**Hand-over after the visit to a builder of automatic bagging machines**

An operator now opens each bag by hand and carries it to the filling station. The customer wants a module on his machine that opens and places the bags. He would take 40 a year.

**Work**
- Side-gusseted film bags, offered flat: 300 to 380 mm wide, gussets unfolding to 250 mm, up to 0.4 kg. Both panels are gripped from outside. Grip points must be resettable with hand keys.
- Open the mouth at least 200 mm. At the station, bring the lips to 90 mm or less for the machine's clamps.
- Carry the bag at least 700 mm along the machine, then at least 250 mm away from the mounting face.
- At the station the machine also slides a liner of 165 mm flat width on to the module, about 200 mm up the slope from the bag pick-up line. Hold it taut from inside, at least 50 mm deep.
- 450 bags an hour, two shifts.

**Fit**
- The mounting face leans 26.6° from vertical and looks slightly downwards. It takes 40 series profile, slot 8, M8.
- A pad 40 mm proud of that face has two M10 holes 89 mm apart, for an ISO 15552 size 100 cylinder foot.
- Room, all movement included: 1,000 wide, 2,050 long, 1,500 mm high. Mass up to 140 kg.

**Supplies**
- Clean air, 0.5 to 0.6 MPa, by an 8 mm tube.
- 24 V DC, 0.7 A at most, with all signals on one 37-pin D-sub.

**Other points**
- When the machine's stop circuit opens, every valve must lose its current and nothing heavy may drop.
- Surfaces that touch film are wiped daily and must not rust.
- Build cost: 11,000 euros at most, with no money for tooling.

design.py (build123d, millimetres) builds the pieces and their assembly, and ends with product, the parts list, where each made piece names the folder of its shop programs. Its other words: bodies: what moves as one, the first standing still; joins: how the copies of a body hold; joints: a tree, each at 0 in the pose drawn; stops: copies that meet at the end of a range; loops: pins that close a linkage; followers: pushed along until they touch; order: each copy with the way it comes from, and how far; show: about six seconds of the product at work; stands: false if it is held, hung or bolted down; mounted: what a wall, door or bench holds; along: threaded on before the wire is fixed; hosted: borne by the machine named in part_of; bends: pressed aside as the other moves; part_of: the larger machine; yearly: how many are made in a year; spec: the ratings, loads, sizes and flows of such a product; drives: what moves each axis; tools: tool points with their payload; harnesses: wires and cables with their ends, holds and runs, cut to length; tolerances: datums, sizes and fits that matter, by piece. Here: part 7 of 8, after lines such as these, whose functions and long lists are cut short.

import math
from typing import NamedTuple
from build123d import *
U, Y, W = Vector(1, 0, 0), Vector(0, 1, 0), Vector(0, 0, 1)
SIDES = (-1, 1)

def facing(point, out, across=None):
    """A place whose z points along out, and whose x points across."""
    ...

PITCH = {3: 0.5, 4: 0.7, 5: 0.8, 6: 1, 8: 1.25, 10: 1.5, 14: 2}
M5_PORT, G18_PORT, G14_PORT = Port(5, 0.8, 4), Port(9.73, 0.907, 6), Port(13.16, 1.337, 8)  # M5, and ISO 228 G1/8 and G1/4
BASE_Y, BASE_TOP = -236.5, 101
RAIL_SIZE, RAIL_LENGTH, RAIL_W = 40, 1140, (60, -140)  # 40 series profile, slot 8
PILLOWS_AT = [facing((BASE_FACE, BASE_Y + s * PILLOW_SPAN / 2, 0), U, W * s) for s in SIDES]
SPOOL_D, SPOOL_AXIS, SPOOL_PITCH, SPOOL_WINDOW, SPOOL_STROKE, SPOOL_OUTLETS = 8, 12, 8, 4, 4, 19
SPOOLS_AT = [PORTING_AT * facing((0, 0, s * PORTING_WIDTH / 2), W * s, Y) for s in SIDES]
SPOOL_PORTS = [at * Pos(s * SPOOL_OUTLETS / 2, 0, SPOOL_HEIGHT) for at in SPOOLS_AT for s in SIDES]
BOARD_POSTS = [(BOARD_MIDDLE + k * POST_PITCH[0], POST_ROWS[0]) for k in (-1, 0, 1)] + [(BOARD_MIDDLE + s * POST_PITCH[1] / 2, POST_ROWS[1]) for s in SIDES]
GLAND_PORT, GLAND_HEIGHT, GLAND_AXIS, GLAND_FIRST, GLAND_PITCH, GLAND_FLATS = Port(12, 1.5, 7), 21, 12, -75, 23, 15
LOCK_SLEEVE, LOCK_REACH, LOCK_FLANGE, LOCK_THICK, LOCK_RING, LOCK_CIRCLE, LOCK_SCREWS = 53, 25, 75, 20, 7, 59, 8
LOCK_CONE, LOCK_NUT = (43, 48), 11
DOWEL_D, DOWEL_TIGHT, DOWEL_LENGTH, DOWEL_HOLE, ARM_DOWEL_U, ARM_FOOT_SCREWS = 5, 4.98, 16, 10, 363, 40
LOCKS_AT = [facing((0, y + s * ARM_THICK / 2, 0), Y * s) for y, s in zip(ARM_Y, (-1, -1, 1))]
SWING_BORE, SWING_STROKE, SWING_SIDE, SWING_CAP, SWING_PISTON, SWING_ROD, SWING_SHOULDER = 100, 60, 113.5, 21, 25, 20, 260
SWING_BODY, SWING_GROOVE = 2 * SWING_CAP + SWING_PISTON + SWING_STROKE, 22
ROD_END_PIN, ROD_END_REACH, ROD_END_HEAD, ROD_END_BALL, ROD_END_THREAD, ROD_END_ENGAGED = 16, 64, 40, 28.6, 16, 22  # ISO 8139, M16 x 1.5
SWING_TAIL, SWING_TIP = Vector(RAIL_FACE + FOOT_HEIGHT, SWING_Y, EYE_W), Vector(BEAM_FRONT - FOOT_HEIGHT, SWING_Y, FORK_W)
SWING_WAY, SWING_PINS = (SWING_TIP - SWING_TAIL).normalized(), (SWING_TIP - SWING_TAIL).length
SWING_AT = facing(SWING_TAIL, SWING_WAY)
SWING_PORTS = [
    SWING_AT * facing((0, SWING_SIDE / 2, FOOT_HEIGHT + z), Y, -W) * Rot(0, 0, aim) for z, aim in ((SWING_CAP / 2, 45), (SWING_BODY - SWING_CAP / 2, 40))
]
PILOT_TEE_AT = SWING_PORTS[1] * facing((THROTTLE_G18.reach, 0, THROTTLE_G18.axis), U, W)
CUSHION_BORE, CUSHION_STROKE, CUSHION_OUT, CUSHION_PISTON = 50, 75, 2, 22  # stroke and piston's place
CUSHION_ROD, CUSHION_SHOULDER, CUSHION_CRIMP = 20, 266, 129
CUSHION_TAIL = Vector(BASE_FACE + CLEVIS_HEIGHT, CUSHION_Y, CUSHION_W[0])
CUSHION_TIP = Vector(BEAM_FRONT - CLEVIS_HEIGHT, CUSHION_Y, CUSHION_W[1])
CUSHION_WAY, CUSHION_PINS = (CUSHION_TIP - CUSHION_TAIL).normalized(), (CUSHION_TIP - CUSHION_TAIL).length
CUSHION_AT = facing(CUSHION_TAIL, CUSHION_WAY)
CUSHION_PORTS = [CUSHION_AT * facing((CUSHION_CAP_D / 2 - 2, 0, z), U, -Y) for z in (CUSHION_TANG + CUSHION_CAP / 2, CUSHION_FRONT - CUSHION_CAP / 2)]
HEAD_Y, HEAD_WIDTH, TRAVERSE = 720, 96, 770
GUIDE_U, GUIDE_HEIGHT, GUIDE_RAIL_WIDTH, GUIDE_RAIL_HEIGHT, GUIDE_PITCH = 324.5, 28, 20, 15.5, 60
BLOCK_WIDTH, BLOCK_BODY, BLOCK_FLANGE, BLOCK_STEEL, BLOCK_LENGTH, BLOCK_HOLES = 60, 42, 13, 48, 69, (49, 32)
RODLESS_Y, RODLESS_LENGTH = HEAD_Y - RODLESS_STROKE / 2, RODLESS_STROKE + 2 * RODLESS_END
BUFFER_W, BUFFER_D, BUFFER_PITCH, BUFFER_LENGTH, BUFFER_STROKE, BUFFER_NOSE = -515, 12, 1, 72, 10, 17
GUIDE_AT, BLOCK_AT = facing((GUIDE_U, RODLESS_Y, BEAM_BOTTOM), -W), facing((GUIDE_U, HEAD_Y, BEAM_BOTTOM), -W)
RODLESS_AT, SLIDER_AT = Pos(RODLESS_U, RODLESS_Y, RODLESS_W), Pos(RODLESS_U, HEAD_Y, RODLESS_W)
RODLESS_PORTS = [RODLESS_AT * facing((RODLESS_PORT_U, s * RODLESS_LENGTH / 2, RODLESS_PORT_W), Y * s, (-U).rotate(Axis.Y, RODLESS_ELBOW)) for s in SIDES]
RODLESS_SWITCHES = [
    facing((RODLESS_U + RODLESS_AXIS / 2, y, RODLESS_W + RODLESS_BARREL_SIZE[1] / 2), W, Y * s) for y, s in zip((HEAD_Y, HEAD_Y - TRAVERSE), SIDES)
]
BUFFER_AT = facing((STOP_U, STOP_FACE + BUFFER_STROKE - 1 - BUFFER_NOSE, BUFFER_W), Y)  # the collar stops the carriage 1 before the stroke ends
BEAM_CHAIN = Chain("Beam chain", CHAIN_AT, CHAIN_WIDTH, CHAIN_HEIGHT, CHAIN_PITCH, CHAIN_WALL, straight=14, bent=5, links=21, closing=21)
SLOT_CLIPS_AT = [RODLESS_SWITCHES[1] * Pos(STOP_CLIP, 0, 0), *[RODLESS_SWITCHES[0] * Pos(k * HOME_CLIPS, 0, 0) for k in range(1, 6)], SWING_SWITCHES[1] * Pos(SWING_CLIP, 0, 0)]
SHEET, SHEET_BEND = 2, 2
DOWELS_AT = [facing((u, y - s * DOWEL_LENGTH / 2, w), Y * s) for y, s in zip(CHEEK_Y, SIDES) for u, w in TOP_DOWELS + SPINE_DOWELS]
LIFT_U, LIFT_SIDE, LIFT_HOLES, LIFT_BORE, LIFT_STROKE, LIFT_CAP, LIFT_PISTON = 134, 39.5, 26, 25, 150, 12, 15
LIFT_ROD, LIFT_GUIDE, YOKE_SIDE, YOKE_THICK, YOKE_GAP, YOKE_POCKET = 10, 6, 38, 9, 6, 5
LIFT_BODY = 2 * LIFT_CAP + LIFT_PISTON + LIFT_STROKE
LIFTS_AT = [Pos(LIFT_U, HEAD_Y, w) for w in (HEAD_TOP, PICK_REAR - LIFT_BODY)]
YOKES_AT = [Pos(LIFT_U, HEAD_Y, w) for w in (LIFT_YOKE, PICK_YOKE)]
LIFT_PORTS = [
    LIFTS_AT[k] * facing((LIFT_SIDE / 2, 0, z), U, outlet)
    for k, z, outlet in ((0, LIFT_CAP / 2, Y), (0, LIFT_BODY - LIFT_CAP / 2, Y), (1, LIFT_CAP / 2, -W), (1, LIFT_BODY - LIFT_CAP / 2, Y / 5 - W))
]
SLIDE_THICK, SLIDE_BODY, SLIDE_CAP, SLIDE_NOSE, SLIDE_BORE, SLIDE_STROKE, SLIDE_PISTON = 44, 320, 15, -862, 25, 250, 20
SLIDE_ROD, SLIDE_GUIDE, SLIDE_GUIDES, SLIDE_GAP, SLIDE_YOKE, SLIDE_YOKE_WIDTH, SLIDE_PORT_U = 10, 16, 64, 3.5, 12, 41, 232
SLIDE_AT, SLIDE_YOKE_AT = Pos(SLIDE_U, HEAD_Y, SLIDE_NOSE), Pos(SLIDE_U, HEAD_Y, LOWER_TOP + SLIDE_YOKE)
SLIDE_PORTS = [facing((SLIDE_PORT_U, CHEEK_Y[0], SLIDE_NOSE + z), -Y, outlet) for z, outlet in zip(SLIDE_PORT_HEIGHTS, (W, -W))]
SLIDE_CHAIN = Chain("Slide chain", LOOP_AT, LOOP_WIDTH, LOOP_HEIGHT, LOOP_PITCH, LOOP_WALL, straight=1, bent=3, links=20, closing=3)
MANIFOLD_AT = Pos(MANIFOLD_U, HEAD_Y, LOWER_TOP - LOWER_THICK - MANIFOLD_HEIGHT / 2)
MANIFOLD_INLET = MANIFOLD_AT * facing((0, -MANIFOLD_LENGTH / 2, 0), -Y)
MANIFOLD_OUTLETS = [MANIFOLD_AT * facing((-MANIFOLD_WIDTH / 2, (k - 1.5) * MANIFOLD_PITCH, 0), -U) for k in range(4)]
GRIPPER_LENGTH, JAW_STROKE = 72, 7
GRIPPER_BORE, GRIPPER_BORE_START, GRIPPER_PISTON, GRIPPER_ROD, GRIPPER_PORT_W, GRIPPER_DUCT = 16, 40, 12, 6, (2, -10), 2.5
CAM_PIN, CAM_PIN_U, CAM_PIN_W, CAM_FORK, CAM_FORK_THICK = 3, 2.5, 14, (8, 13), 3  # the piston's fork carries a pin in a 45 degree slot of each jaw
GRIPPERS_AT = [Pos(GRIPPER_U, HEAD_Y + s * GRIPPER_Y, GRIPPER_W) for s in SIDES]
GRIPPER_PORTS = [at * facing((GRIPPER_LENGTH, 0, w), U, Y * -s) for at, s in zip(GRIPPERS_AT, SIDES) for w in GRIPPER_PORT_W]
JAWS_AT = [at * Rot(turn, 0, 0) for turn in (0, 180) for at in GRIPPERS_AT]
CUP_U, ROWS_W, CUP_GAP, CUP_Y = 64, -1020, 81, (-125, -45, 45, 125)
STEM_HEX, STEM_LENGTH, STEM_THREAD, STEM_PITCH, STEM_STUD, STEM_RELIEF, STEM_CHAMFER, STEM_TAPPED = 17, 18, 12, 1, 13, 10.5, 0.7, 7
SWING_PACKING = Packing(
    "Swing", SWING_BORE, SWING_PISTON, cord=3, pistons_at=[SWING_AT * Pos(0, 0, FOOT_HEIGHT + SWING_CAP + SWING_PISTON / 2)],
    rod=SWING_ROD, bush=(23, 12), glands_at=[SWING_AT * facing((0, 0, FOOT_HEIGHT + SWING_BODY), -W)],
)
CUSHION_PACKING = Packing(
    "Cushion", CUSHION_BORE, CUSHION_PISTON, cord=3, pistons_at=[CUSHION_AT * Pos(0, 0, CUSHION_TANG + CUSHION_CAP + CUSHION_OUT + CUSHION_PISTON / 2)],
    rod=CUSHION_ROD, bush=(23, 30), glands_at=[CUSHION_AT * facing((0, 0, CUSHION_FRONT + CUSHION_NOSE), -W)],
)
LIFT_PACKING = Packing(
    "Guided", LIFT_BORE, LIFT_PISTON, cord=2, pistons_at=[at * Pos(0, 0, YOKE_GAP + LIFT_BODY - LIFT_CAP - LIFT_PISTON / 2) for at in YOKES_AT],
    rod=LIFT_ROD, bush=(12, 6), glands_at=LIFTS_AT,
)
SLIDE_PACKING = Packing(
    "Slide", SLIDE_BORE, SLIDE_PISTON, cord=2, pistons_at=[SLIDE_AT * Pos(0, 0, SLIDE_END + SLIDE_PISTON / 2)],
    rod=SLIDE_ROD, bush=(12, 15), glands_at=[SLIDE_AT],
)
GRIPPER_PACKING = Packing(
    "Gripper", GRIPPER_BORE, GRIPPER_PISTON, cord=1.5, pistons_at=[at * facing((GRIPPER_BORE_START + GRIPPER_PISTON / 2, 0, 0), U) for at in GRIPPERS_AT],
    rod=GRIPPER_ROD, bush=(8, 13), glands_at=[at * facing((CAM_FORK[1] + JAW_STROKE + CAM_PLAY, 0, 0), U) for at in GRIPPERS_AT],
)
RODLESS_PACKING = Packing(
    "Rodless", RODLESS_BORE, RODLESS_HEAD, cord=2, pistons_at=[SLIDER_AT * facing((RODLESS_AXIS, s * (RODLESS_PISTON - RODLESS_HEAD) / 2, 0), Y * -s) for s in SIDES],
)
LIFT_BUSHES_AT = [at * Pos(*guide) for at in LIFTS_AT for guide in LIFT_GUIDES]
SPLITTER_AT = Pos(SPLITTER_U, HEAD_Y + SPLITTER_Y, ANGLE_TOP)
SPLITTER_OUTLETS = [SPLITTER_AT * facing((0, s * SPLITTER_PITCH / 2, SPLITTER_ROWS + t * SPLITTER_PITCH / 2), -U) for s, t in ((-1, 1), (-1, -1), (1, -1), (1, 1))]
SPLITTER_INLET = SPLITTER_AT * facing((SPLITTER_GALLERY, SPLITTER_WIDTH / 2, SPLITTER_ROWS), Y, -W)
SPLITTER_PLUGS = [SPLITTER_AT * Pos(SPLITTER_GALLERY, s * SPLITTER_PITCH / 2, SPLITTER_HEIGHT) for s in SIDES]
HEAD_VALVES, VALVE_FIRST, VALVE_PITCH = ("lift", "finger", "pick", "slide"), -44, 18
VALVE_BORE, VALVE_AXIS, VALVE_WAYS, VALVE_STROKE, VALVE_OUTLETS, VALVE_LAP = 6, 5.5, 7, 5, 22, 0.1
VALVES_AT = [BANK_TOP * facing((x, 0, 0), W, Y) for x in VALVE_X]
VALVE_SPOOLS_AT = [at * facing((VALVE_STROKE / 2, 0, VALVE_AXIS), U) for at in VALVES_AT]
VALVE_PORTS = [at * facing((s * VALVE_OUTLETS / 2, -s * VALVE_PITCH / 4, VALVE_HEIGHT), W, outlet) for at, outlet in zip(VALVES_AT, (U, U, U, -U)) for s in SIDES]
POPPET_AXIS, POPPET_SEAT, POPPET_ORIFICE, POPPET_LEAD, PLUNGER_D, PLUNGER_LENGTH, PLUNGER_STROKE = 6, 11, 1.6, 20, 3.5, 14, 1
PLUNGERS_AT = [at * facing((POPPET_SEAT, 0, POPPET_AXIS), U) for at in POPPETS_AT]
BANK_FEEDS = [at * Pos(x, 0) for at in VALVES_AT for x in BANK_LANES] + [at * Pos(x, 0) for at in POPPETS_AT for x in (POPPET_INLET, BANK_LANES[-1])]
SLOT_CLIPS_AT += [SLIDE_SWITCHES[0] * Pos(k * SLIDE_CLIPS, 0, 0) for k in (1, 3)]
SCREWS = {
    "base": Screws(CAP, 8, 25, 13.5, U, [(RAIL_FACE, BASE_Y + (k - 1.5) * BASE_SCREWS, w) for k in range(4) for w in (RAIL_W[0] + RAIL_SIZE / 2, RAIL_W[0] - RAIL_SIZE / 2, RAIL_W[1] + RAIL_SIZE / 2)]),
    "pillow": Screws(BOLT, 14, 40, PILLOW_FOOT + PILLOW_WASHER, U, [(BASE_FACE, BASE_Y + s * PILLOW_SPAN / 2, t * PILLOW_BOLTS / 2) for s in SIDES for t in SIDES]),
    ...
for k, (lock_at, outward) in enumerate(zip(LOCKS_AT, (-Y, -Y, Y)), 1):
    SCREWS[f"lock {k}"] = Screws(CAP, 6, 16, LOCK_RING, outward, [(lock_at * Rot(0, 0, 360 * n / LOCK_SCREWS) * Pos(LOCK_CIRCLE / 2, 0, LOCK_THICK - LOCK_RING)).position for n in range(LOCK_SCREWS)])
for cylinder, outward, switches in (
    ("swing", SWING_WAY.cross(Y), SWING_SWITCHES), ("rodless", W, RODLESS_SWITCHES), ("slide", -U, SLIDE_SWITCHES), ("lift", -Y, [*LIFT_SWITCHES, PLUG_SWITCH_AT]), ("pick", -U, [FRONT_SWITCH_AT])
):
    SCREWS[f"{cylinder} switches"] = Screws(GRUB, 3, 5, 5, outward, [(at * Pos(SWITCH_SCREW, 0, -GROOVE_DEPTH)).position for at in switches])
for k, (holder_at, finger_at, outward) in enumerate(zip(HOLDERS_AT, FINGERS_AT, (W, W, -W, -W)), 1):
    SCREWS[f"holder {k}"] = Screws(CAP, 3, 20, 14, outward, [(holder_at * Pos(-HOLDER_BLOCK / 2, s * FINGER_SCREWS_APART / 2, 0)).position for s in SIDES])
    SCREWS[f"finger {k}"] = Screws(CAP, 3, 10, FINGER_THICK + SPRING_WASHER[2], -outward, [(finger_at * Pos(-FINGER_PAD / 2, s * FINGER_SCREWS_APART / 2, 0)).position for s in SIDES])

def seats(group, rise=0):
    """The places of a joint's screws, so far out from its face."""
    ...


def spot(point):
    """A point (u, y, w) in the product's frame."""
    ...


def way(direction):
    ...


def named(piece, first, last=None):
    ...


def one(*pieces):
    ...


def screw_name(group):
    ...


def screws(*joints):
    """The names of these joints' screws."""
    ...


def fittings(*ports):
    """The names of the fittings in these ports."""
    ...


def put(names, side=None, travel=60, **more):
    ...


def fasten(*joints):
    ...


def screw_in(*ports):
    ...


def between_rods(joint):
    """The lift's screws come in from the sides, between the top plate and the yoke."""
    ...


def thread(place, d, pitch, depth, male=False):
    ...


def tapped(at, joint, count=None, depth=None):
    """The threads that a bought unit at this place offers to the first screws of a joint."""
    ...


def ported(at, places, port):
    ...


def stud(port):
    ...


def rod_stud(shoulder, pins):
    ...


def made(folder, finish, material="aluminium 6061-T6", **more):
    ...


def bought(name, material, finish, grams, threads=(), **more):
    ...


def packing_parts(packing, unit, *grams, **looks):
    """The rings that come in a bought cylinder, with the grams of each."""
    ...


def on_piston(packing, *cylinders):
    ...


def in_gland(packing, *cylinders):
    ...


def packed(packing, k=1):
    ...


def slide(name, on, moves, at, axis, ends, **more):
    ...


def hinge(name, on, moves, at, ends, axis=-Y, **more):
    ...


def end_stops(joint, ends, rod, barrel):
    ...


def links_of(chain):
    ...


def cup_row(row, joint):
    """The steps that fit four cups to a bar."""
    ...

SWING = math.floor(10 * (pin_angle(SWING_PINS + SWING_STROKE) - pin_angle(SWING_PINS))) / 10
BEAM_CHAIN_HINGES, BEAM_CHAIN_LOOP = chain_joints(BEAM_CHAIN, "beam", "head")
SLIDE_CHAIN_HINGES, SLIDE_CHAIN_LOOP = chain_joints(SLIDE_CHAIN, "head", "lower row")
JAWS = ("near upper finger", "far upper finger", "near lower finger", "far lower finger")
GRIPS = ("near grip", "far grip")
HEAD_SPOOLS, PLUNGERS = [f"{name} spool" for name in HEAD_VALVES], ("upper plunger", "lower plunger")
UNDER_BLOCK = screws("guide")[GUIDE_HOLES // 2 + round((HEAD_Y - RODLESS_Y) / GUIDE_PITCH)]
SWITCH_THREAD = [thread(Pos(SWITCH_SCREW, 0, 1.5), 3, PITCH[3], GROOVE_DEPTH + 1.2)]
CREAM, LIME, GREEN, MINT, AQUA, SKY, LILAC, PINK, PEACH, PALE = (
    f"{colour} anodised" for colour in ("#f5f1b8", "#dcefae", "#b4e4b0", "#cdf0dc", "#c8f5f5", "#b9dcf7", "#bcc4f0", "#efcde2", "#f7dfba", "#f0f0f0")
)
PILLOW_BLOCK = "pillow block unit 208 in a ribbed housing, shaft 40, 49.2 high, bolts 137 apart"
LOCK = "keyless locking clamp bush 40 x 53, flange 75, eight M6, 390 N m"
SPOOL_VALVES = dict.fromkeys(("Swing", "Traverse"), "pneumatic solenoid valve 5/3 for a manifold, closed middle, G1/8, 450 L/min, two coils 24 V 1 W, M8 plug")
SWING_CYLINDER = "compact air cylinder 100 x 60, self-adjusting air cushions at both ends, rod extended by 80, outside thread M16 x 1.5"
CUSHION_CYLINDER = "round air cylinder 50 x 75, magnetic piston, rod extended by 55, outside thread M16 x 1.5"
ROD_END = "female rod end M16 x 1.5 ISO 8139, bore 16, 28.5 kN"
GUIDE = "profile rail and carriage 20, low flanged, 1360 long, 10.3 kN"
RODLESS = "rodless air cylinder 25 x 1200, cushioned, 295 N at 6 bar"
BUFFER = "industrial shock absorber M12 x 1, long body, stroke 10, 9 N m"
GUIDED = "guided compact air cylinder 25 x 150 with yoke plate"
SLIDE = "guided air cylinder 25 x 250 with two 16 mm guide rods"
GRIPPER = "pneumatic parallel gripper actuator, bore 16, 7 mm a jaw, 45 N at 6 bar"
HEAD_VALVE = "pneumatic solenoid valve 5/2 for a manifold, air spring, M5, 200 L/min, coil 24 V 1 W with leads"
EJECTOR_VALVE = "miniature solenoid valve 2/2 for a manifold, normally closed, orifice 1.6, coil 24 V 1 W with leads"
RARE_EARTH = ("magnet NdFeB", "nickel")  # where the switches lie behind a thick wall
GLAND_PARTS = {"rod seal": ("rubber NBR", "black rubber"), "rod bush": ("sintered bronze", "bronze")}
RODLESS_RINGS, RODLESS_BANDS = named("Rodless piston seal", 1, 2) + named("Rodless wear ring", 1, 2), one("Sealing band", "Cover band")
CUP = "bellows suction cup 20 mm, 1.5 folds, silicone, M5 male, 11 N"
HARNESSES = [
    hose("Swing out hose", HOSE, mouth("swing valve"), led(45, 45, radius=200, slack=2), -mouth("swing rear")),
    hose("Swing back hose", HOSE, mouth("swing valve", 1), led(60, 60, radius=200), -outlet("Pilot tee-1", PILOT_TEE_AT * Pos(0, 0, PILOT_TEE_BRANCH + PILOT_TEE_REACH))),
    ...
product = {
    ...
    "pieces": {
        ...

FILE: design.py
        "Vacuum manifold": made("vacuum_manifold", AQUA, threads=ported(MANIFOLD_AT, [MANIFOLD_INLET], G18_PORT) + ported(MANIFOLD_AT, MANIFOLD_OUTLETS, M5_PORT)),
        "Upper manifold": made("upper_manifold", AQUA, threads=ported(SPLITTER_AT, [SPLITTER_INLET, *SPLITTER_PLUGS, *SPLITTER_OUTLETS], M5_PORT)),
        "Bar spacer": made("bar_spacer", "aluminium"),
        "Cup bar": made("cup_bar", "#a9a9a6 anodised", "aluminium 6063-T6"),
        "Cup bracket": made("cup_bracket", "stainless steel", "stainless steel 304"),
        "Cup stem": made("cup_stem", "nickel", "brass C360", threads=[
            thread(Pos(0, 0, STEM_STUD), STEM_THREAD, STEM_PITCH, STEM_STUD - SHEET, male=True),
            *[thread(end, M5_PORT.d, M5_PORT.pitch, STEM_TAPPED) for end in (Pos(0, 0, STEM_STUD), facing((0, 0, -STEM_LENGTH), -W))],
        ]),
        "Pillow block": bought(PILLOW_BLOCK, "cast iron", "#cfeedd paint", 1721),
        "Pillow block ring": bought(PILLOW_BLOCK, "bearing steel 100Cr6", "bright steel", 279,
                                    [thread(PILLOWS_AT[0].inverse() * seats(SCREWS[joint], 6)[0], 8, PITCH[8], 6) for joint in ("bearing front", "bearing top")]),
        "Keyless lock": bought(LOCK, "stainless steel", "stainless steel", 380,
                               [thread(LOCKS_AT[0].inverse() * seat, 6, PITCH[6], LOCK_NUT) for seat in seats(SCREWS["lock 1"], LOCK_NUT + LOCK_RING - LOCK_THICK)]),
        "Lock cone": bought(LOCK, "stainless steel", "stainless steel", 300),
        **{f"{axis} valve": bought(name, "aluminium", "aluminium", 130, ported(SPOOLS_AT[0], SPOOL_PORTS[:2], G18_PORT)) for axis, name in SPOOL_VALVES.items()},
        **{f"{axis} spool": bought(name, "stainless steel 440C", "ground steel", 10) for axis, name in SPOOL_VALVES.items()},
        "Port ring": {"bought": "ORING 6x1.5", "material": "rubber NBR"},
        "Board post": {"bought": "STANDOFF M3x6"},
        "Lead gland": bought("cable gland M12 x 1.5 with reducing seal, cable 2 to 5 mm, nylon, IP68", "PA6", "light grey plastic", 4, stud(GLAND_PORT)),
        "Cable gland": bought("cable gland M12 x 1.5 without locknut, cable 3.5 to 7 mm, nylon, IP68", "PA6", "light grey plastic", 4, stud(GLAND_PORT)),
        "Hose clip": bought("nylon P-clip 6 mm, 10 wide, M4, black", "PA6", "black plastic", 0.65, flexible=True),
        "Lead clip": bought("nylon P-clip 3 mm, 10 wide, M4, black", "PA6", "black plastic", 0.5, flexible=True),
        "Slot clip": bought("cable clip for a cylinder's T-groove", "acetal (POM)", "black plastic", 0.3),
        "Swing cylinder": bought(SWING_CYLINDER, "aluminium", CREAM, 1080, tapped(SWING_AT, "swing cap")),
        "Swing rear cap": bought(SWING_CYLINDER, "aluminium", CREAM, 700, tapped(SWING_AT, "swivel") + ported(SWING_AT, SWING_PORTS[:1], G18_PORT)),
        "Swing front cap": bought(SWING_CYLINDER, "aluminium", CREAM, 700, ported(SWING_AT, SWING_PORTS[1:], G18_PORT)),
        "Swing rod": bought(SWING_CYLINDER, "stainless steel", "chrome", 720, rod_stud(SWING_SHOULDER, SWING_PINS)),
        **packing_parts(SWING_PACKING, SWING_CYLINDER, 2.7, 12, 4.2, 0.6, 9),
        "Cushion cylinder": bought(CUSHION_CYLINDER, "aluminium", PALE, 1000, ported(CUSHION_AT, CUSHION_PORTS, G14_PORT)),
        "Cushion rod": bought(CUSHION_CYLINDER, "stainless steel", "chrome", 600, rod_stud(CUSHION_SHOULDER, CUSHION_PINS)),
        **packing_parts(CUSHION_PACKING, CUSHION_CYLINDER, 1.3, 6, 2, 0.6, 22),
        "Rod end": bought(ROD_END, "zinc steel", "zinc steel", 157, [thread(Pos(0, 0, 28 - ROD_END_REACH), ROD_END_THREAD, 1.5, 28)]),
        "Rod end ball": bought(ROD_END, "bearing steel", "chrome", 53),
        "Eye bush": bought("wrapped composite bush 20 x 23 x 25", "steel", "bronze", 19),
        "Shim ring": bought("shim ring DIN 988 20 x 28 x 1", "steel", "bright steel", 2.4),
        "Circlip 20": bought("shaft circlip DIN 471 20 x 1.2, groove 19 x 1.3", "spring steel", "blackened steel", 1.3, flexible=True),
        "Circlip 16": bought("shaft circlip DIN 471 16 x 1, groove 15.2 x 1.1", "spring steel", "blackened steel", 0.8, flexible=True),
        "Pin clip": bought("safety clip for a grooved 16 mm pin", "spring steel", "zinc steel", 6, flexible=True),
        "Guide rail": bought(GUIDE, "bearing steel", "ground steel", 2830),
        "Guide block": bought(GUIDE, "bearing steel", "ground steel", 320, tapped(BLOCK_AT, "block", depth=BLOCK_FLANGE)),
        "Rodless cylinder": bought(RODLESS, "aluminium", PALE, 6500, tapped(RODLESS_AT, "rodless") + ported(RODLESS_AT, RODLESS_PORTS, G18_PORT)),
        "Rodless slider": bought(RODLESS, "aluminium", PALE, 450, tapped(SLIDER_AT, "drive to slider")),
        **packing_parts(RODLESS_PACKING, RODLESS, 0.3, 4.5, 0.4, magnet=RARE_EARTH),
        "Sealing band": bought(RODLESS, "stainless spring steel 301", "stainless steel", 11, flexible=True),
        "Cover band": bought(RODLESS, "stainless spring steel 301", "stainless steel", 16, flexible=True),
        "Shock absorber": bought(BUFFER, "steel", "nickel", 45, [thread(Pos(0, 0, -1), BUFFER_D, BUFFER_PITCH, BUFFER_LENGTH - 6, male=True)]),
        "Shock absorber rod": bought(BUFFER, "hardened steel", "chrome", 4),
        **{f"Beam chain {part}": bought("drag chain 19 x 25 inside, R 50, travel 770", "PA6-GF30", "dark grey plastic", 11) for part in ("link", "anchor", "end")},
        **{f"Slide chain {part}": bought("drag chain 7 x 10 inside, R 15, travel 250", "PA6-GF30", "light grey plastic", 1.5) for part in ("link", "anchor", "end")},
        "Guided cylinder": bought(GUIDED, "aluminium", AQUA, 470, tapped(LIFTS_AT[0], "lift") + tapped(LIFTS_AT[1], "pick") + ported(LIFTS_AT[0], LIFT_PORTS[:2], M5_PORT)),
        "Guided rod": bought(GUIDED, "stainless steel", "stainless steel", 240, tapped(YOKES_AT[1], "angle", depth=YOKE_THICK)),
        **packing_parts(LIFT_PACKING, GUIDED, 0.3, 1.2, 0.4, 0.15, 1.5),
        "Guided yoke bush": bought(GUIDED, *GLAND_PARTS["rod bush"], 4),
        "Slide cylinder": bought(SLIDE, "aluminium", PINK, 2500, tapped(SLIDE_AT, "slide") + tapped(SLIDE_AT, "bridge") + ported(SLIDE_AT, SLIDE_PORTS, G18_PORT)),
        "Slide yoke": bought(SLIDE, "steel", "stainless steel", 1400, tapped(SLIDE_YOKE_AT, "lower plate", depth=SLIDE_YOKE)),
        **packing_parts(SLIDE_PACKING, SLIDE, 0.3, 1.7, 0.4, 0.15, 3.7, magnet=RARE_EARTH),
        "Slide yoke bush": bought(SLIDE, *GLAND_PARTS["rod bush"], 19),
        "Gripper": bought(GRIPPER, "aluminium", PALE, 180, tapped(GRIPPERS_AT[0], "grippers", 2) + ported(GRIPPERS_AT[0], GRIPPER_PORTS[:2], M5_PORT)),
        "Gripper piston": bought(GRIPPER, "steel", "ground steel", 20),
        **packing_parts(GRIPPER_PACKING, GRIPPER, 0.1, 0.4, 0.15, 0.05, 1.9),
        "Gripper jaw": bought(GRIPPER, "aluminium", PALE, 40, tapped(JAWS_AT[0], "holder 1")),
        "Head valve": bought(HEAD_VALVE, "aluminium", "aluminium", 50, ported(VALVES_AT[0], VALVE_PORTS[:2], M5_PORT)),
        "Head spool": bought(HEAD_VALVE, "stainless steel 440C", "ground steel", 4),
        "Ejector valve": bought(EJECTOR_VALVE, "PBT", "black plastic", 14),
        "Valve plunger": bought(EJECTOR_VALVE, "stainless steel", "ground steel", 1),
        "Valve ring": {"bought": "ORING 4x1", "material": "rubber NBR"},
        "Vacuum switch": bought("miniature vacuum switch M5, set to -40 kPa, PNP, 24 V, with leads", "brass", "nickel", 6, stud(M5_PORT)),
        "Check valve": bought("push-in non-return valve G1/8, 6 mm tube, flow towards the thread", "brass", "nickel", 16, stud(G18_PORT)),
        "Gallery plug": bought("short hexagon socket plug G1/8 x 6 without collar, set flush with thread sealant", "brass", "brass", 3, stud(G18_PORT)),
        "Silencer M5": bought("sintered silencer M5", "brass", "bronze", 3, stud(M5_PORT)),
        "Vacuum elbow": bought("push-in elbow M5, 3 mm tube, swivelling, for vacuum", "PBT", "black plastic", 3, stud(M5_PORT)),
        "Tie mount": bought("screw-on cable tie mount for 2.5 mm ties, M3 countersunk, nylon", "PA6", "black plastic", 0.4),
        "Board spacer": bought("nylon spacer 3.2 x 6 x 6", "PA6", "white plastic", 0.15),
        "Tube clip": bought("nylon P-clip 3 mm, 10 wide, M4, black", "PA6", "black plastic", 0.5, flexible=True),
        "Twin elbow": bought("push-in F fitting M5, two 4 mm tubes, swivelling, 10 bar", "PBT", "black plastic", 8, stud(M5_PORT)),
        "Blanking plug": bought("blanking plug M5 with sealing ring", "brass", "nickel", 1.6, stud(M5_PORT)),
        "Manifold fitting": bought("push-in pneumatic fitting G1/8, 3 mm tube, straight, 10 bar", "brass", "nickel", 11, stud(G18_PORT)),
        "Slide throttle": bought("one-way flow control G1/8, 4 mm tube", "brass", "black plastic", 24, stud(G18_PORT)),
        "Cup spigot": bought(CUP, "brass", "nickel", 2.2, [thread(Pos(0, 0, 4.5), 5, 0.8, 4.5, male=True)]),
        "Suction cup": bought(CUP, "silicone rubber", "black rubber", 1.2, flexible=True),
        "Elbow": bought("push-in elbow M5, 4 mm tube, swivelling, 10 bar", "PBT", "black plastic", 5, stud(M5_PORT)),
        "Throttle M5": bought("one-way flow control M5, 4 mm tube", "brass", "black plastic", 9, stud(M5_PORT)),
        "Throttle G18": bought("one-way flow control G1/8, 6 mm tube", "brass", "black plastic", 25, stud(G18_PORT)),
        "Throttle G14": bought("one-way flow control G1/4, 6 mm tube", "brass", "black plastic", 50, stud(G14_PORT)),
        "Holding valve": bought("pilot-operated check valve with one-way flow control G1/8, 6 mm tube, 4 mm pilot", "brass", "black plastic", 35, stud(G18_PORT)),
        "Pilot tee": bought("push-in tee with a 6 mm stem, 6 mm and 4 mm tube, 10 bar", "PBT", "black plastic", 6),
        "Elbow G18": bought("push-in elbow G1/8, 6 mm tube, swivelling, 10 bar", "brass", "black plastic", 13, stud(G18_PORT)),
        "Long elbow G18": bought("long push-in elbow G1/8, 6 mm tube, swivelling, 10 bar", "brass", "black plastic", 22, stud(G18_PORT)),
        "Run tee": bought("push-in run tee G1/8, two 6 mm tubes, 10 bar", "brass", "black plastic", 16, stud(G18_PORT)),
        "Inlet fitting": bought("push-in pneumatic fitting G1/8, 8 mm tube, straight, 10 bar", "brass", "nickel", 17, stud(G18_PORT)),
        "Silencer G18": bought("flat sintered silencer G1/8", "brass", "bronze", 6, stud(G18_PORT)),
        "Exhaust throttle": bought("exhaust flow control with sintered silencer G1/8", "brass", "bronze", 10, stud(G18_PORT)),
        "Silencer G14": bought("flat sintered silencer G1/4", "brass", "bronze", 11, stud(G14_PORT)),
        "Fitting M5": bought("push-in pneumatic fitting M5, 4 mm tube, straight, 10 bar", "brass", "black plastic", 6, stud(M5_PORT)),
        "Fitting G18": bought("push-in pneumatic fitting G1/8, 6 mm tube, straight, 10 bar", "brass", "nickel", 14, stud(G18_PORT)),
        "Reed switch": bought("cylinder reed switch 24 V, clamps in its groove", "PA6", "black plastic", 3, SWITCH_THREAD),
        "Plug switch": bought("cylinder reed switch 24 V with lead and snap plug, clamps in its groove", "PA6", "dark grey plastic", 8, SWITCH_THREAD),
        "Band switch": bought("cylinder reed switch 24 V in a saddle, with lead and M8 plug", "PA6", "dark grey plastic", 14),
        "Switch band": bought("band clamp for a switch on a 50 bore cylinder, 14 x 0.6", "stainless steel", "stainless steel", 12, flexible=True),
        "Rail nut": bought("slide-in slot nut, slot 8, M8, steel", "mild steel", "zinc steel", 12.6, [thread(Pos(0, 0, 1.2), 8, PITCH[8], 7.6)]),
        "Bar nut": bought("slide-in slot nut, slot 5, M4, steel", "mild steel", "zinc steel", 2.4, [thread(Pos(0, 0, 0.8), 4, PITCH[4], 4.5)]),
        "Jam nut": {"bought": "ISO4035 M16x1.5"},
        "Stem nut": {"bought": "ISO4035 M12x1"},
        "Chain nut": {"bought": "ISO4035 M4"},
        "Washer M14": {"bought": "ISO7089 M14"},
        "Spring washer": bought("spring lock washer DIN 7980 for M3, 3.1 x 5.6 x 1", "spring steel", "zinc steel", 0.12),
        "Dowel": {"bought": f"ISO2338 {DOWEL_D}x{DOWEL_LENGTH}"},
        "Host screw": {"bought": "ISO4762 M10x25", "hosted": True},
        **{screw_name(group): {"bought": f"{group.standard} M{group.d}x{group.length}"} for group in SCREWS.values()},
    },
    "bodies": {
        "frame": one("Base plate"),

        "beam": [
            *one("Shaft", "Near arm", "Middle arm", "Far arm", "Beam front", "Beam floor", "Beam back", "Fork foot", "Fork pin", "Circlip 16"),
            *one("Guide rail", "Rodless cylinder", "Stop block", "Stop collar", "Shock absorber", "Beam chain anchor"), *RODLESS_BANDS,
            *named("Pillow block ring", 1, 2), *named("Keyless lock", 1, 3), *named("Lock cone", 1, 3), *named("Cylinder mount", 1, 3), *named("Rod end ball", 1, 2),
            "Beam clevis-1", "Clevis pin-2", *named("Dowel", 9, 14), *named("Pin clip", 3, 4), *fittings("rodless"), *named("Reed switch", 3, 4),
            *named("Main clamp", 2, 4), *one("Clamp riser", "Chain clamp"), *named("Hose clip", 1, 7), *named("Slot clip", 1, 6), *named("Wall sleeve", 1, 4),
            *screws("front at fork", "arm clamps", "floor clips", "chain clamp"),
            *screws("bearing front", "bearing top", "bearing bottom", "fork top", "fork bottom", "beam clevis", "floor to arms", "front to arms", "front to floor"),
            *screws("back to arms", "back to floor", "guide", "mounts", "rodless", "rodless switches", "stop", "chain", "lock 1", "lock 2", "lock 3"),
        ],
        "swing barrel": [
            *one("Swing cylinder", "Swing rear cap", "Swing front cap", "Swivel flange", "Eye pin"), *named("Shim ring", 1, 2), *named("Circlip 20", 1, 2),
            *fittings("swing rear", "swing front"), "Pilot tee-1", "Slot clip-7", *named("Reed switch", 1, 2), *screws("swivel", "swing cap", "swing switches"),
            *in_gland(SWING_PACKING),
        ],
        "swing rod": one("Swing rod", "Rod end", "Jam nut") + on_piston(SWING_PACKING),
        "cushion barrel": [*one("Cushion cylinder", "Band switch", "Switch band"), *fittings("balance", "breather"), *in_gland(CUSHION_PACKING)],
        "cushion rod": ["Cushion rod-1", "Rod end-2", *named("Jam nut", 2, 3), *on_piston(CUSHION_PACKING)],
        "buffer rod": one("Shock absorber rod"),
        "swing spool": one("Swing spool"),
        "traverse spool": one("Traverse spool"),
        **{spool: [f"Head spool-{k}"] for k, spool in enumerate(HEAD_SPOOLS, 1)},
        **{plunger: [f"Valve plunger-{k}"] for k, plunger in enumerate(PLUNGERS, 1)},
        **{grip: [f"Gripper piston-{k}", *on_piston(GRIPPER_PACKING, k)] for k, grip in enumerate(GRIPS, 1)},
        "head": [
            *one("Carriage", "Guide block", "Rodless slider", "Drive plate", "Hanger", "Back plate", "Top plate", "Near cheek", "Far cheek"),
            *one("Chain bracket", "Guided cylinder", "Slide cylinder", "Slide chain anchor", "Gripper bridge", "Head manifold", "Beam chain end"), *named("Chain nut", 1, 3),
            *named("Dowel", 1, 8), *named("Gripper", 1, 2), "Clamp riser-2", "Chain clamp-2", *named("Board spacer", 1, 4), *named("Slot clip", 8, 9),
            *one("Head board", "Cheek clamp", "Lift clamp", "Bridge clamp", "Tube clip"), *screws("head board", "cheek clamps", "tube clip", "bridge clamp"),
            *named("Head valve", 1, len(HEAD_VALVES)), *named("Valve ring", 1, len(BANK_FEEDS)), *screws("head manifold", "head valves", "ejector valves", "tie mounts"),
            *[name for piece in ("Ejector valve", "Ejector nozzle", "Ejector diffuser", "Tie mount") for name in named(piece, 1, 2)],
            *fittings("head inlet", "head exhausts", "head galleries", "head valves", "ejectors", "vacuum switches", "vacuum"),
            *fittings("lift", "slide", "near gripper", "far gripper"), *named("Reed switch", 5, 8),
            *screws("block", "drive to carriage", "drive to slider", "hanger", "spine", "near cheek", "far cheek", "shelf", "slide"),
            *screws("bridge", "grippers", "chain end", "chain end clamp", "loop", "lift", "slide switches"), *screws("lift switches")[:2],
            *RODLESS_RINGS, "Rodless magnet-1", *in_gland(LIFT_PACKING), *in_gland(SLIDE_PACKING), *in_gland(GRIPPER_PACKING, 1, 2),
            *named("Guided yoke bush", 1, 2), *named("Slide yoke bush", 1, 2),
        ],
        "lift yoke": [
            "Guided rod-1", "Guided cylinder-2", "Plug switch-1", *fittings("pick"), *named("Reed switch", 9, 10),
            *screws("pick", "pick switches"), *screws("lift switches")[2:], *on_piston(LIFT_PACKING), *in_gland(LIFT_PACKING, 2), *named("Guided yoke bush", 3, 4),
        ],
        "upper row": [
            "Guided rod-2", "Upper angle-1", "Cup bar-1", *named("Bar nut", 1, 10), *screws("angle", "upper bar", "upper cups", "splitter"),
            "Upper manifold-1", *fittings("splitter inlet", "splitter", "splitter plugs"), *on_piston(LIFT_PACKING, 2),
            *[name for piece in ("Cup bracket", "Cup stem", "Stem nut", "Cup spigot", "Suction cup") for name in named(piece, 1, 4)], *fittings("upper cups"),
        ],
        "lower row": [
            *one("Slide yoke", "Lower plate", "Vacuum manifold", "Slide chain end"), "Cup bar-2", *named("Bar spacer", 1, 2), *named("Bar nut", 11, 20),
            *fittings("manifold inlet", "manifold", "lower cups"), *screws("lower plate", "manifold", "lower bar", "lower cups", "loop end"), *on_piston(SLIDE_PACKING),
            *[name for piece in ("Cup bracket", "Cup stem", "Stem nut", "Cup spigot", "Suction cup") for name in named(piece, 5, 8)],
        ],
        **{f"jaw {k}": [f"Gripper jaw-{k}", f"Finger holder-{k}", f"Finger-{k}", *named("Spring washer", 2 * k - 1, 2 * k), *screws(f"holder {k}", f"finger {k}")] for k in range(1, 5)},
        **{link.lower(): [link] for chain in (BEAM_CHAIN, SLIDE_CHAIN) for link in links_of(chain)},
    },
    "joins": [
        *[[f"Keyless lock-{k}", hub, "clamp"] for k, hub in enumerate(one("Near arm", "Middle arm", "Far arm"), 1)],
        *[[cone, "Shaft-1", "clamp"] for cone in named("Lock cone", 1, 3)],
        *[[f"Dowel-{k}", hub, "press"] for k, hub in enumerate(one("Near arm", "Middle arm", "Far arm"), 10)],  # each pressed dowel's hole is reamed 0.02 tight but drawn at size
        *[[post, "Junction box-1", "press"] for post in named("Board post", 1, len(BOARD_POSTS))],  # they clinch into the floor by a head and groove that aren't drawn
        *[[sleeve, "Beam back-1", "press"] for sleeve in named("Wall sleeve", 1, 4)],
        *[[insert, "Head manifold-1", "press"] for insert in named("Ejector nozzle", 1, 2) + named("Ejector diffuser", 1, 2)],
        *[[clip, "Rodless cylinder-1", "clamp"] for clip in named("Slot clip", 1, 6)],
        ["Slot clip-7", "Swing cylinder-1", "clamp"],
        *[[clip, "Slide cylinder-1", "clamp"] for clip in named("Slot clip", 8, 9)],
        ["Pilot tee-1", *fittings("swing front"), "press"],  # the throttle's push-in collet holds its stem, and lets go by hand
        *[[bush, "Eye foot-1", "press"] for bush in named("Eye bush", 1, 2)],  # sold oversize for an H7 bore, and drawn as fitted
        *[[f"Dowel-{k + 1}", "Back plate-1" if k % 4 > 1 else "Top plate-1", "press"] for k in range(len(DOWELS_AT))],
        ["Dowel-9", "Fork foot-1", "press"],
        *[[dowel, "Stop block-1", "press"] for dowel in named("Dowel", 13, 14)],
        *[[f"Guided yoke bush-{k + 1}", f"Guided cylinder-{k // 2 + 1}", "press"] for k in range(len(LIFT_BUSHES_AT))],
        *[[clip, "Eye pin-1", "snap"] for clip in named("Circlip 20", 1, 2)],
        ["Circlip 16-1", "Fork pin-1", "snap"],
        *[[f"Pin clip-{k + 1}", f"Clevis pin-{k // 2 + 1}", "snap"] for k in range(4)],
        *[["Switch band-1", held, "clamp"] for held in one("Cushion cylinder", "Band switch")],
    ],
    "joints": [
        hinge("swing", "frame", "beam", (0, BASE_Y, 0), (0, SWING)),
        hinge("swing cylinder tilt", "frame", "swing barrel", SWING_TAIL, (0, 21)),
        slide("swing stroke", "swing barrel", "swing rod", SWING_TAIL, SWING_WAY, (0, SWING_STROKE)),
        hinge("cushion cylinder tilt", "frame", "cushion barrel", CUSHION_TAIL, (0, 21)),
        slide("cushion stroke", "cushion barrel", "cushion rod", CUSHION_TAIL, CUSHION_WAY, (-CUSHION_OUT, CUSHION_STROKE - CUSHION_OUT)),
        *[slide(spool, "frame", spool, (at * Pos(0, 0, SPOOL_AXIS)).position, Y, (-SPOOL_STROKE, SPOOL_STROKE), holds_by="load") for spool, at in zip(("swing spool", "traverse spool"), SPOOLS_AT)],
        slide("traverse", "beam", "head", BLOCK_AT.position, -Y, (0, TRAVERSE)),
        slide("buffer", "beam", "buffer rod", BUFFER_AT.position, -Y, (0, BUFFER_STROKE)),
        *[slide(spool, "head", spool, at.position, -Y, (0, VALVE_STROKE), holds_by="load") for spool, at in zip(HEAD_SPOOLS, VALVE_SPOOLS_AT)],
        *[slide(plunger, "head", plunger, at.position, at.z_axis.direction, (0, PLUNGER_STROKE), holds_by="load") for plunger, at in zip(PLUNGERS, PLUNGERS_AT)],
        slide("lift", "head", "lift yoke", LIFTS_AT[0].position, W, (0, LIFT_STROKE)),
        slide("pick", "lift yoke", "upper row", LIFTS_AT[1].position, -W, (0, LIFT_STROKE), after={"lift": LIFT_STROKE}),
        slide("lower slide", "head", "lower row", SLIDE_AT.position, W, (0, SLIDE_STROKE), after={"lift": LIFT_STROKE}),
        *[slide(grip, "head", grip, (at * Pos(GRIPPER_BORE_START, 0)).position, U, (0, JAW_STROKE)) for grip, at in zip(GRIPS, GRIPPERS_AT)],
        *[slide(name, "head", f"jaw {k + 1}", JAWS_AT[k].position, W if k < 2 else -W, (0, JAW_STROKE)) for k, name in enumerate(JAWS)],
        *BEAM_CHAIN_HINGES,
        *SLIDE_CHAIN_HINGES,
    ],
    "loops": [
        {"between": ["swing rod", "beam"], "at": spot(SWING_TIP), "axis": way(Y)},
        {"between": ["cushion rod", "beam"], "at": spot(CUSHION_TIP), "axis": way(Y)},
        *[{"between": [f"jaw {k + 1}", GRIPS[k % 2]], "type": "slot", "at": spot((at * Pos(CAM_PIN_U, 0, CAM_PIN_W)).position), "axis": way(Y), "along": way(U - at.z_axis.direction)}
          for k, at in enumerate(JAWS_AT)],
        BEAM_CHAIN_LOOP,
        SLIDE_CHAIN_LOOP,
    ],
    "bends": [["Cover band-1", "Rodless slider-1"], *[["Sealing band-1", other] for other in ("Rodless slider-1", *RODLESS_RINGS)]],
    "followers": [{"joint": "buffer", "between": ["Shock absorber rod-1", "Carriage-1"], "toward": -1}],  # a spring inside the shock absorber returns its rod
    "stops": [
        {"joint": "traverse", "at": 0, "between": ["Rodless slider-1", "Rodless cylinder-1"]},
        {"joint": "traverse", "at": TRAVERSE, "between": ["Carriage-1", "Stop collar-1"]},
        *[stop for axis in SPOOL_VALVES for stop in end_stops(f"{axis.lower()} spool", (-SPOOL_STROKE, SPOOL_STROKE), f"{axis} spool-1", f"{axis} valve-1")],
        *[stop for k, spool in enumerate(HEAD_SPOOLS, 1) for stop in end_stops(spool, (0, VALVE_STROKE), f"Head spool-{k}", f"Head valve-{k}")],
        *[stop for k, plunger in enumerate(PLUNGERS, 1) for stop in end_stops(plunger, (0, PLUNGER_STROKE), f"Valve plunger-{k}", f"Ejector valve-{k}")],
        *end_stops("lift", (0, LIFT_STROKE), "Guided rod-1", "Guided cylinder-1"),
        *end_stops("pick", (0, LIFT_STROKE), "Guided rod-2", "Guided cylinder-2"),
        *end_stops("lower slide", (0, SLIDE_STROKE), "Slide yoke-1", "Slide cylinder-1"),
        *[stop for k, grip in enumerate(GRIPS, 1) for stop in end_stops(grip, (0, JAW_STROKE), f"Gripper piston-{k}", f"Gripper-{k}")],
    ],
    # Rated at 0.5 MPa and peak at 0.6 MPa, in the head on the rod's side; the swing cylinder pushes on a lever of 185 at least, and a gripper's piston on two jaws.
    # No axis has a brake: the holding valve keeps the beam up, but not surely after a stop on the way back,
    # and the head manifold's check valve the cup rows, but only until a valve or an ejector uses the trapped air.
    "drives": [
        {"joint": "swing", "by": one("Swing cylinder", "Swing rod"), "rated": 690, "peak": 830, "speed": 30, "brake": False},
        {"joint": "traverse", "by": one("Rodless cylinder", "Rodless slider"), "rated": 245, "peak": 295, "speed": 700, "brake": False},
        {"joint": "lift", "by": ["Guided cylinder-1", "Guided rod-1"], "rated": 205, "peak": 247, "speed": 400, "brake": False},
        {"joint": "pick", "by": ["Guided cylinder-2", "Guided rod-2"], "rated": 205, "peak": 247, "speed": 400, "brake": False},
        {"joint": "lower slide", "by": one("Slide cylinder", "Slide yoke"), "rated": 205, "peak": 247, "speed": 400, "brake": False},
        *[{"joint": grip, "by": [f"Gripper-{k}", f"Gripper piston-{k}"], "rated": 86, "peak": 103, "speed": 50, "brake": False} for k, grip in enumerate(GRIPS, 1)],
    ],
    "tools": [
        {"on": "Cup bar-1", "at": spot((CUP_U, HEAD_Y, ROWS_W + CUP_GAP / 2)), "payload_kg": 0.5},
        {"on": "Cup bar-2", "at": spot((CUP_U, HEAD_Y, ROWS_W - CUP_GAP / 2)), "payload_kg": 0.5},
    ],
    "harnesses": HARNESSES,
    "order": [
        put(named("Frame rail", 1, 2)),
        put(named("Rail nut", 1, 14), Y, RAIL_LENGTH),
        put(one("Base plate"), U),
        *fasten("base"),
        {"group": "eye", "steps": [put(one("Eye foot")), put(["Eye bush-1"], -Y), put(["Eye bush-2"], Y)]},
        put(["@eye"], U),
        *fasten("eye to rail"),
        put(named("Host screw", 1, 2), U),
        put(["Base clevis-1"], U),
        *fasten("base clevis"),
        {"group": "valves", "steps": [
            put(one("Valve block")),
            *screw_in("swing exhausts", "traverse exhausts", "inlet", "branch"),
            put(named("Port ring", 1, 3), -W),
            put(one("Swing valve", "Swing spool"), -W),
            put(named("Port ring", 4, 6), W),
            put(one("Traverse valve", "Traverse spool"), W),
            *fasten("swing valve", "traverse valve"),
            *screw_in("swing valve", "valve to home", "valve to stop"),
        ]},
        put(["@valves"], U),
        *fasten("valve block"),
        {"group": "box", "steps": [
            put(one("Junction box")),
            put(named("Board post", 1, len(BOARD_POSTS)), -U),
            put(named("Lead gland", 1, 5) + one("Cable gland"), -W),
            put(named("Lead gland", 6, 7), Y),
        ]},
        put(["@box"], U),
        *fasten("box"),
        put(one("Interface board"), U),
        *fasten("board"),
        *[{"group": hub.lower(), "steps": [put(one(hub)), put([f"Dowel-{k}"], -W)]} for k, hub in enumerate(("Near arm", "Middle arm", "Far arm"), 10)],
        {"group": "shaft", "steps": [
            put(one("Shaft")),
            put(["Keyless lock-2", "Lock cone-2"], -Y, 1000),
            put(["@middle arm"], Y, 1000),
            *fasten("lock 2"),
            put(["Pillow block-1", "Pillow block ring-1"], -Y, 200),
            put(["Pillow block-2", "Pillow block ring-2"], Y, 700),
            *fasten("bearing front", "bearing top", "bearing bottom"),
        ]},
        put(["@shaft"], U, 100),
        put(named("Washer M14", 1, 4), U, 100),
        *fasten("pillow"),
        put(["@near arm"], -Y),
        put(["@far arm"], Y),
        put(["Keyless lock-1", "Lock cone-1"], -Y),
        put(["Keyless lock-3", "Lock cone-3"], Y),
        put(one("Beam floor"), -W),
        *fasten("floor to arms"),
        put(one("Beam front"), -U),
        *fasten("front to arms", "front to floor", "front at fork"),
        put(one("Beam back"), U),
        *fasten("back to arms", "back to floor", "lock 1", "lock 3"),
        put(named("Wall sleeve", 1, 4), U),
        {"group": "fork", "steps": [put(one("Fork foot")), put(["Dowel-9"], -Y)]},
        put(["@fork"], -U),
        *fasten("fork top", "fork bottom"),
        put(["Beam clevis-1"], -U),
        *fasten("beam clevis"),
        {"group": "swing cylinder", "steps": [
            put(one("Swing cylinder", "Swing rear cap", "Swing front cap", "Swing rod") + packed(SWING_PACKING)),
            put(one("Swivel flange"), -SWING_WAY),
            *fasten("swivel", "swing cap"),
            put(["Jam nut-1"], SWING_WAY),
            put(one("Rod end", "Rod end ball"), SWING_WAY),
            *screw_in("swing rear", "swing front"),
            put(one("Pilot tee"), PILOT_TEE_AT.z_axis.direction, 20),
            put(["Slot clip-7"], SWING_WAY, SWING_BODY),
            *[put([name], SWING_WAY, SWING_BODY) for name in named("Reed switch", 1, 2)],
            *fasten("swing switches"),
        ]},
        put(["@swing cylinder"], -W, 200),
        put(one("Eye pin"), -Y, 130),
        *[put([f"{piece}-{k}"], Y * s, 20) for piece in ("Shim ring", "Circlip 20") for k, s in enumerate(SIDES, 1)],
        put(one("Fork pin"), -Y, 100),
        put(one("Circlip 16"), Y, 20),
        {"group": "cushion cylinder", "steps": [
            put(one("Cushion cylinder", "Cushion rod") + packed(CUSHION_PACKING)),
            put(one("Band switch"), -Y),
            put(one("Switch band"), in_place="wound"),
            put(["Jam nut-3"], CUSHION_WAY),
            put(["Jam nut-2"], CUSHION_WAY),
            put(["Rod end-2", "Rod end ball-2"], CUSHION_WAY),
            *screw_in("balance", "breather"),
        ]},
        put(["@cushion cylinder"], -W, 200),
        put(named("Clevis pin", 1, 2), -Y),
        put(named("Pin clip", 1, 2), -U, 25),
        put(named("Pin clip", 3, 4), U, 25),
        put(one("Guide rail", "Guide block"), -W),
        put([name for name in screws("guide") if name != UNDER_BLOCK], -W, 40),
        put([UNDER_BLOCK], -W, 40, aside={"Guide block-1": [0, -GUIDE_PITCH, 0]}),
        {"group": "traverse drive", "steps": [
            put(one("Rodless cylinder", "Rodless slider", "Rodless magnet") + RODLESS_RINGS + RODLESS_BANDS),
            put(named("Cylinder mount", 1, 3), -U),
            *fasten("rodless"),
            *screw_in("rodless"),
            *[put([name], path=[[0, RODLESS_Y - at.position.Y, 0], [30 * v for v in way(W)]])
              for name, at in zip(named("Reed switch", 3, 4) + named("Slot clip", 1, 6), RODLESS_SWITCHES + SLOT_CLIPS_AT)],
            *fasten("rodless switches"),
        ]},
        put(["@traverse drive"], U),
        *fasten("mounts"),
        {"group": "stop", "steps": [put(one("Stop block")), put(named("Dowel", 13, 14), U)]},
        put(["@stop"], -U),
        *fasten("stop"),
        put(one("Shock absorber", "Shock absorber rod"), -Y, 100),
        put(one("Stop collar"), Y),
        put(one("Beam chain anchor"), -W),
        *fasten("chain"),
        put(one("Carriage"), -Y, 150),
        *fasten("block"),
        put(one("Drive plate"), U),
        *fasten("drive to carriage", "drive to slider"),
        {"group": "pick", "steps": [
            put(["Guided cylinder-2", "Guided rod-2", *packed(LIFT_PACKING, 2), *named("Guided yoke bush", 3, 4)]),
            put(named("Reed switch", 9, 10), W, LIFT_BODY),
            put(one("Plug switch"), W, LIFT_BODY),
        ]},
        {"group": "angle", "steps": [put(one("Upper manifold")), *screw_in("splitter plugs", "splitter", "splitter inlet"), put(one("Upper angle"), -W), *fasten("splitter")]},
        *[{"group": port, "steps": [put([f"Gripper-{k}", f"Gripper piston-{k}", f"Gripper jaw-{k}", f"Gripper jaw-{k + 2}", *packed(GRIPPER_PACKING, k)]), *screw_in(port)]}
          for k, port in enumerate(("near gripper", "far gripper"), 1)],
        {"group": "lift", "steps": [
            put(one("Top plate")),
            put(["Guided cylinder-1", "Guided rod-1", *packed(LIFT_PACKING), *named("Guided yoke bush", 1, 2)], -U - Y, 80),
            *between_rods("lift"),
            put(["@pick"], -W),
            *between_rods("pick"),
            put(fittings("lift", "pick"), U, 80),
            *[put([name], W, LIFT_BODY) for name in named("Reed switch", 7, 8)],
            *fasten("lift switches", "pick switches"),
            put(["@angle"], -W),
            *fasten("angle"),
        ]},
        {"group": "near cheek", "steps": [
            put(one("Near cheek")),
            put(one("Chain bracket"), Y),
            *fasten("shelf"),
            put(one("Beam chain end"), W),
            *fasten("chain end"),
            put(named("Chain nut", 1, 2), -W),
        ]},
        *[{"group": f"finger {k}", "steps": [
            put([f"Finger holder-{k}"]), put([f"Finger-{k}"], -U), put(named("Spring washer", 2 * k - 1, 2 * k), SCREWS[f"finger {k}"].out), *fasten(f"finger {k}"),
        ]} for k in range(1, 5)],
        {"group": "upper cups", "steps": cup_row(0, "upper cups")},
        {"group": "lower cups", "steps": [
            *cup_row(1, "lower cups"),
            put(named("Bar spacer", 1, 2), -W),
            put(one("Lower plate"), -W),
            *fasten("lower bar"),
            put(one("Vacuum manifold"), -W),
            *fasten("manifold"),
            *screw_in("manifold", "manifold inlet"),
        ]},
        {"group": "head valves", "steps": [
            put(one("Head manifold")),
            put(named("Ejector nozzle", 1, 2), -W),
            put(named("Ejector diffuser", 1, 2), -W),
            *screw_in("ejectors", "head galleries", "head inlet", "head exhausts", "vacuum switches", "vacuum"),
            put(named("Valve ring", 1, len(BANK_FEEDS)), U),
            *[put([f"Head valve-{k}", f"Head spool-{k}"], U) for k in range(1, len(HEAD_VALVES) + 1)],
            *[put([f"Ejector valve-{k}", f"Valve plunger-{k}"], U) for k in (1, 2)],
            *fasten("head valves", "ejector valves"),
            *screw_in("head valves"),
        ]},
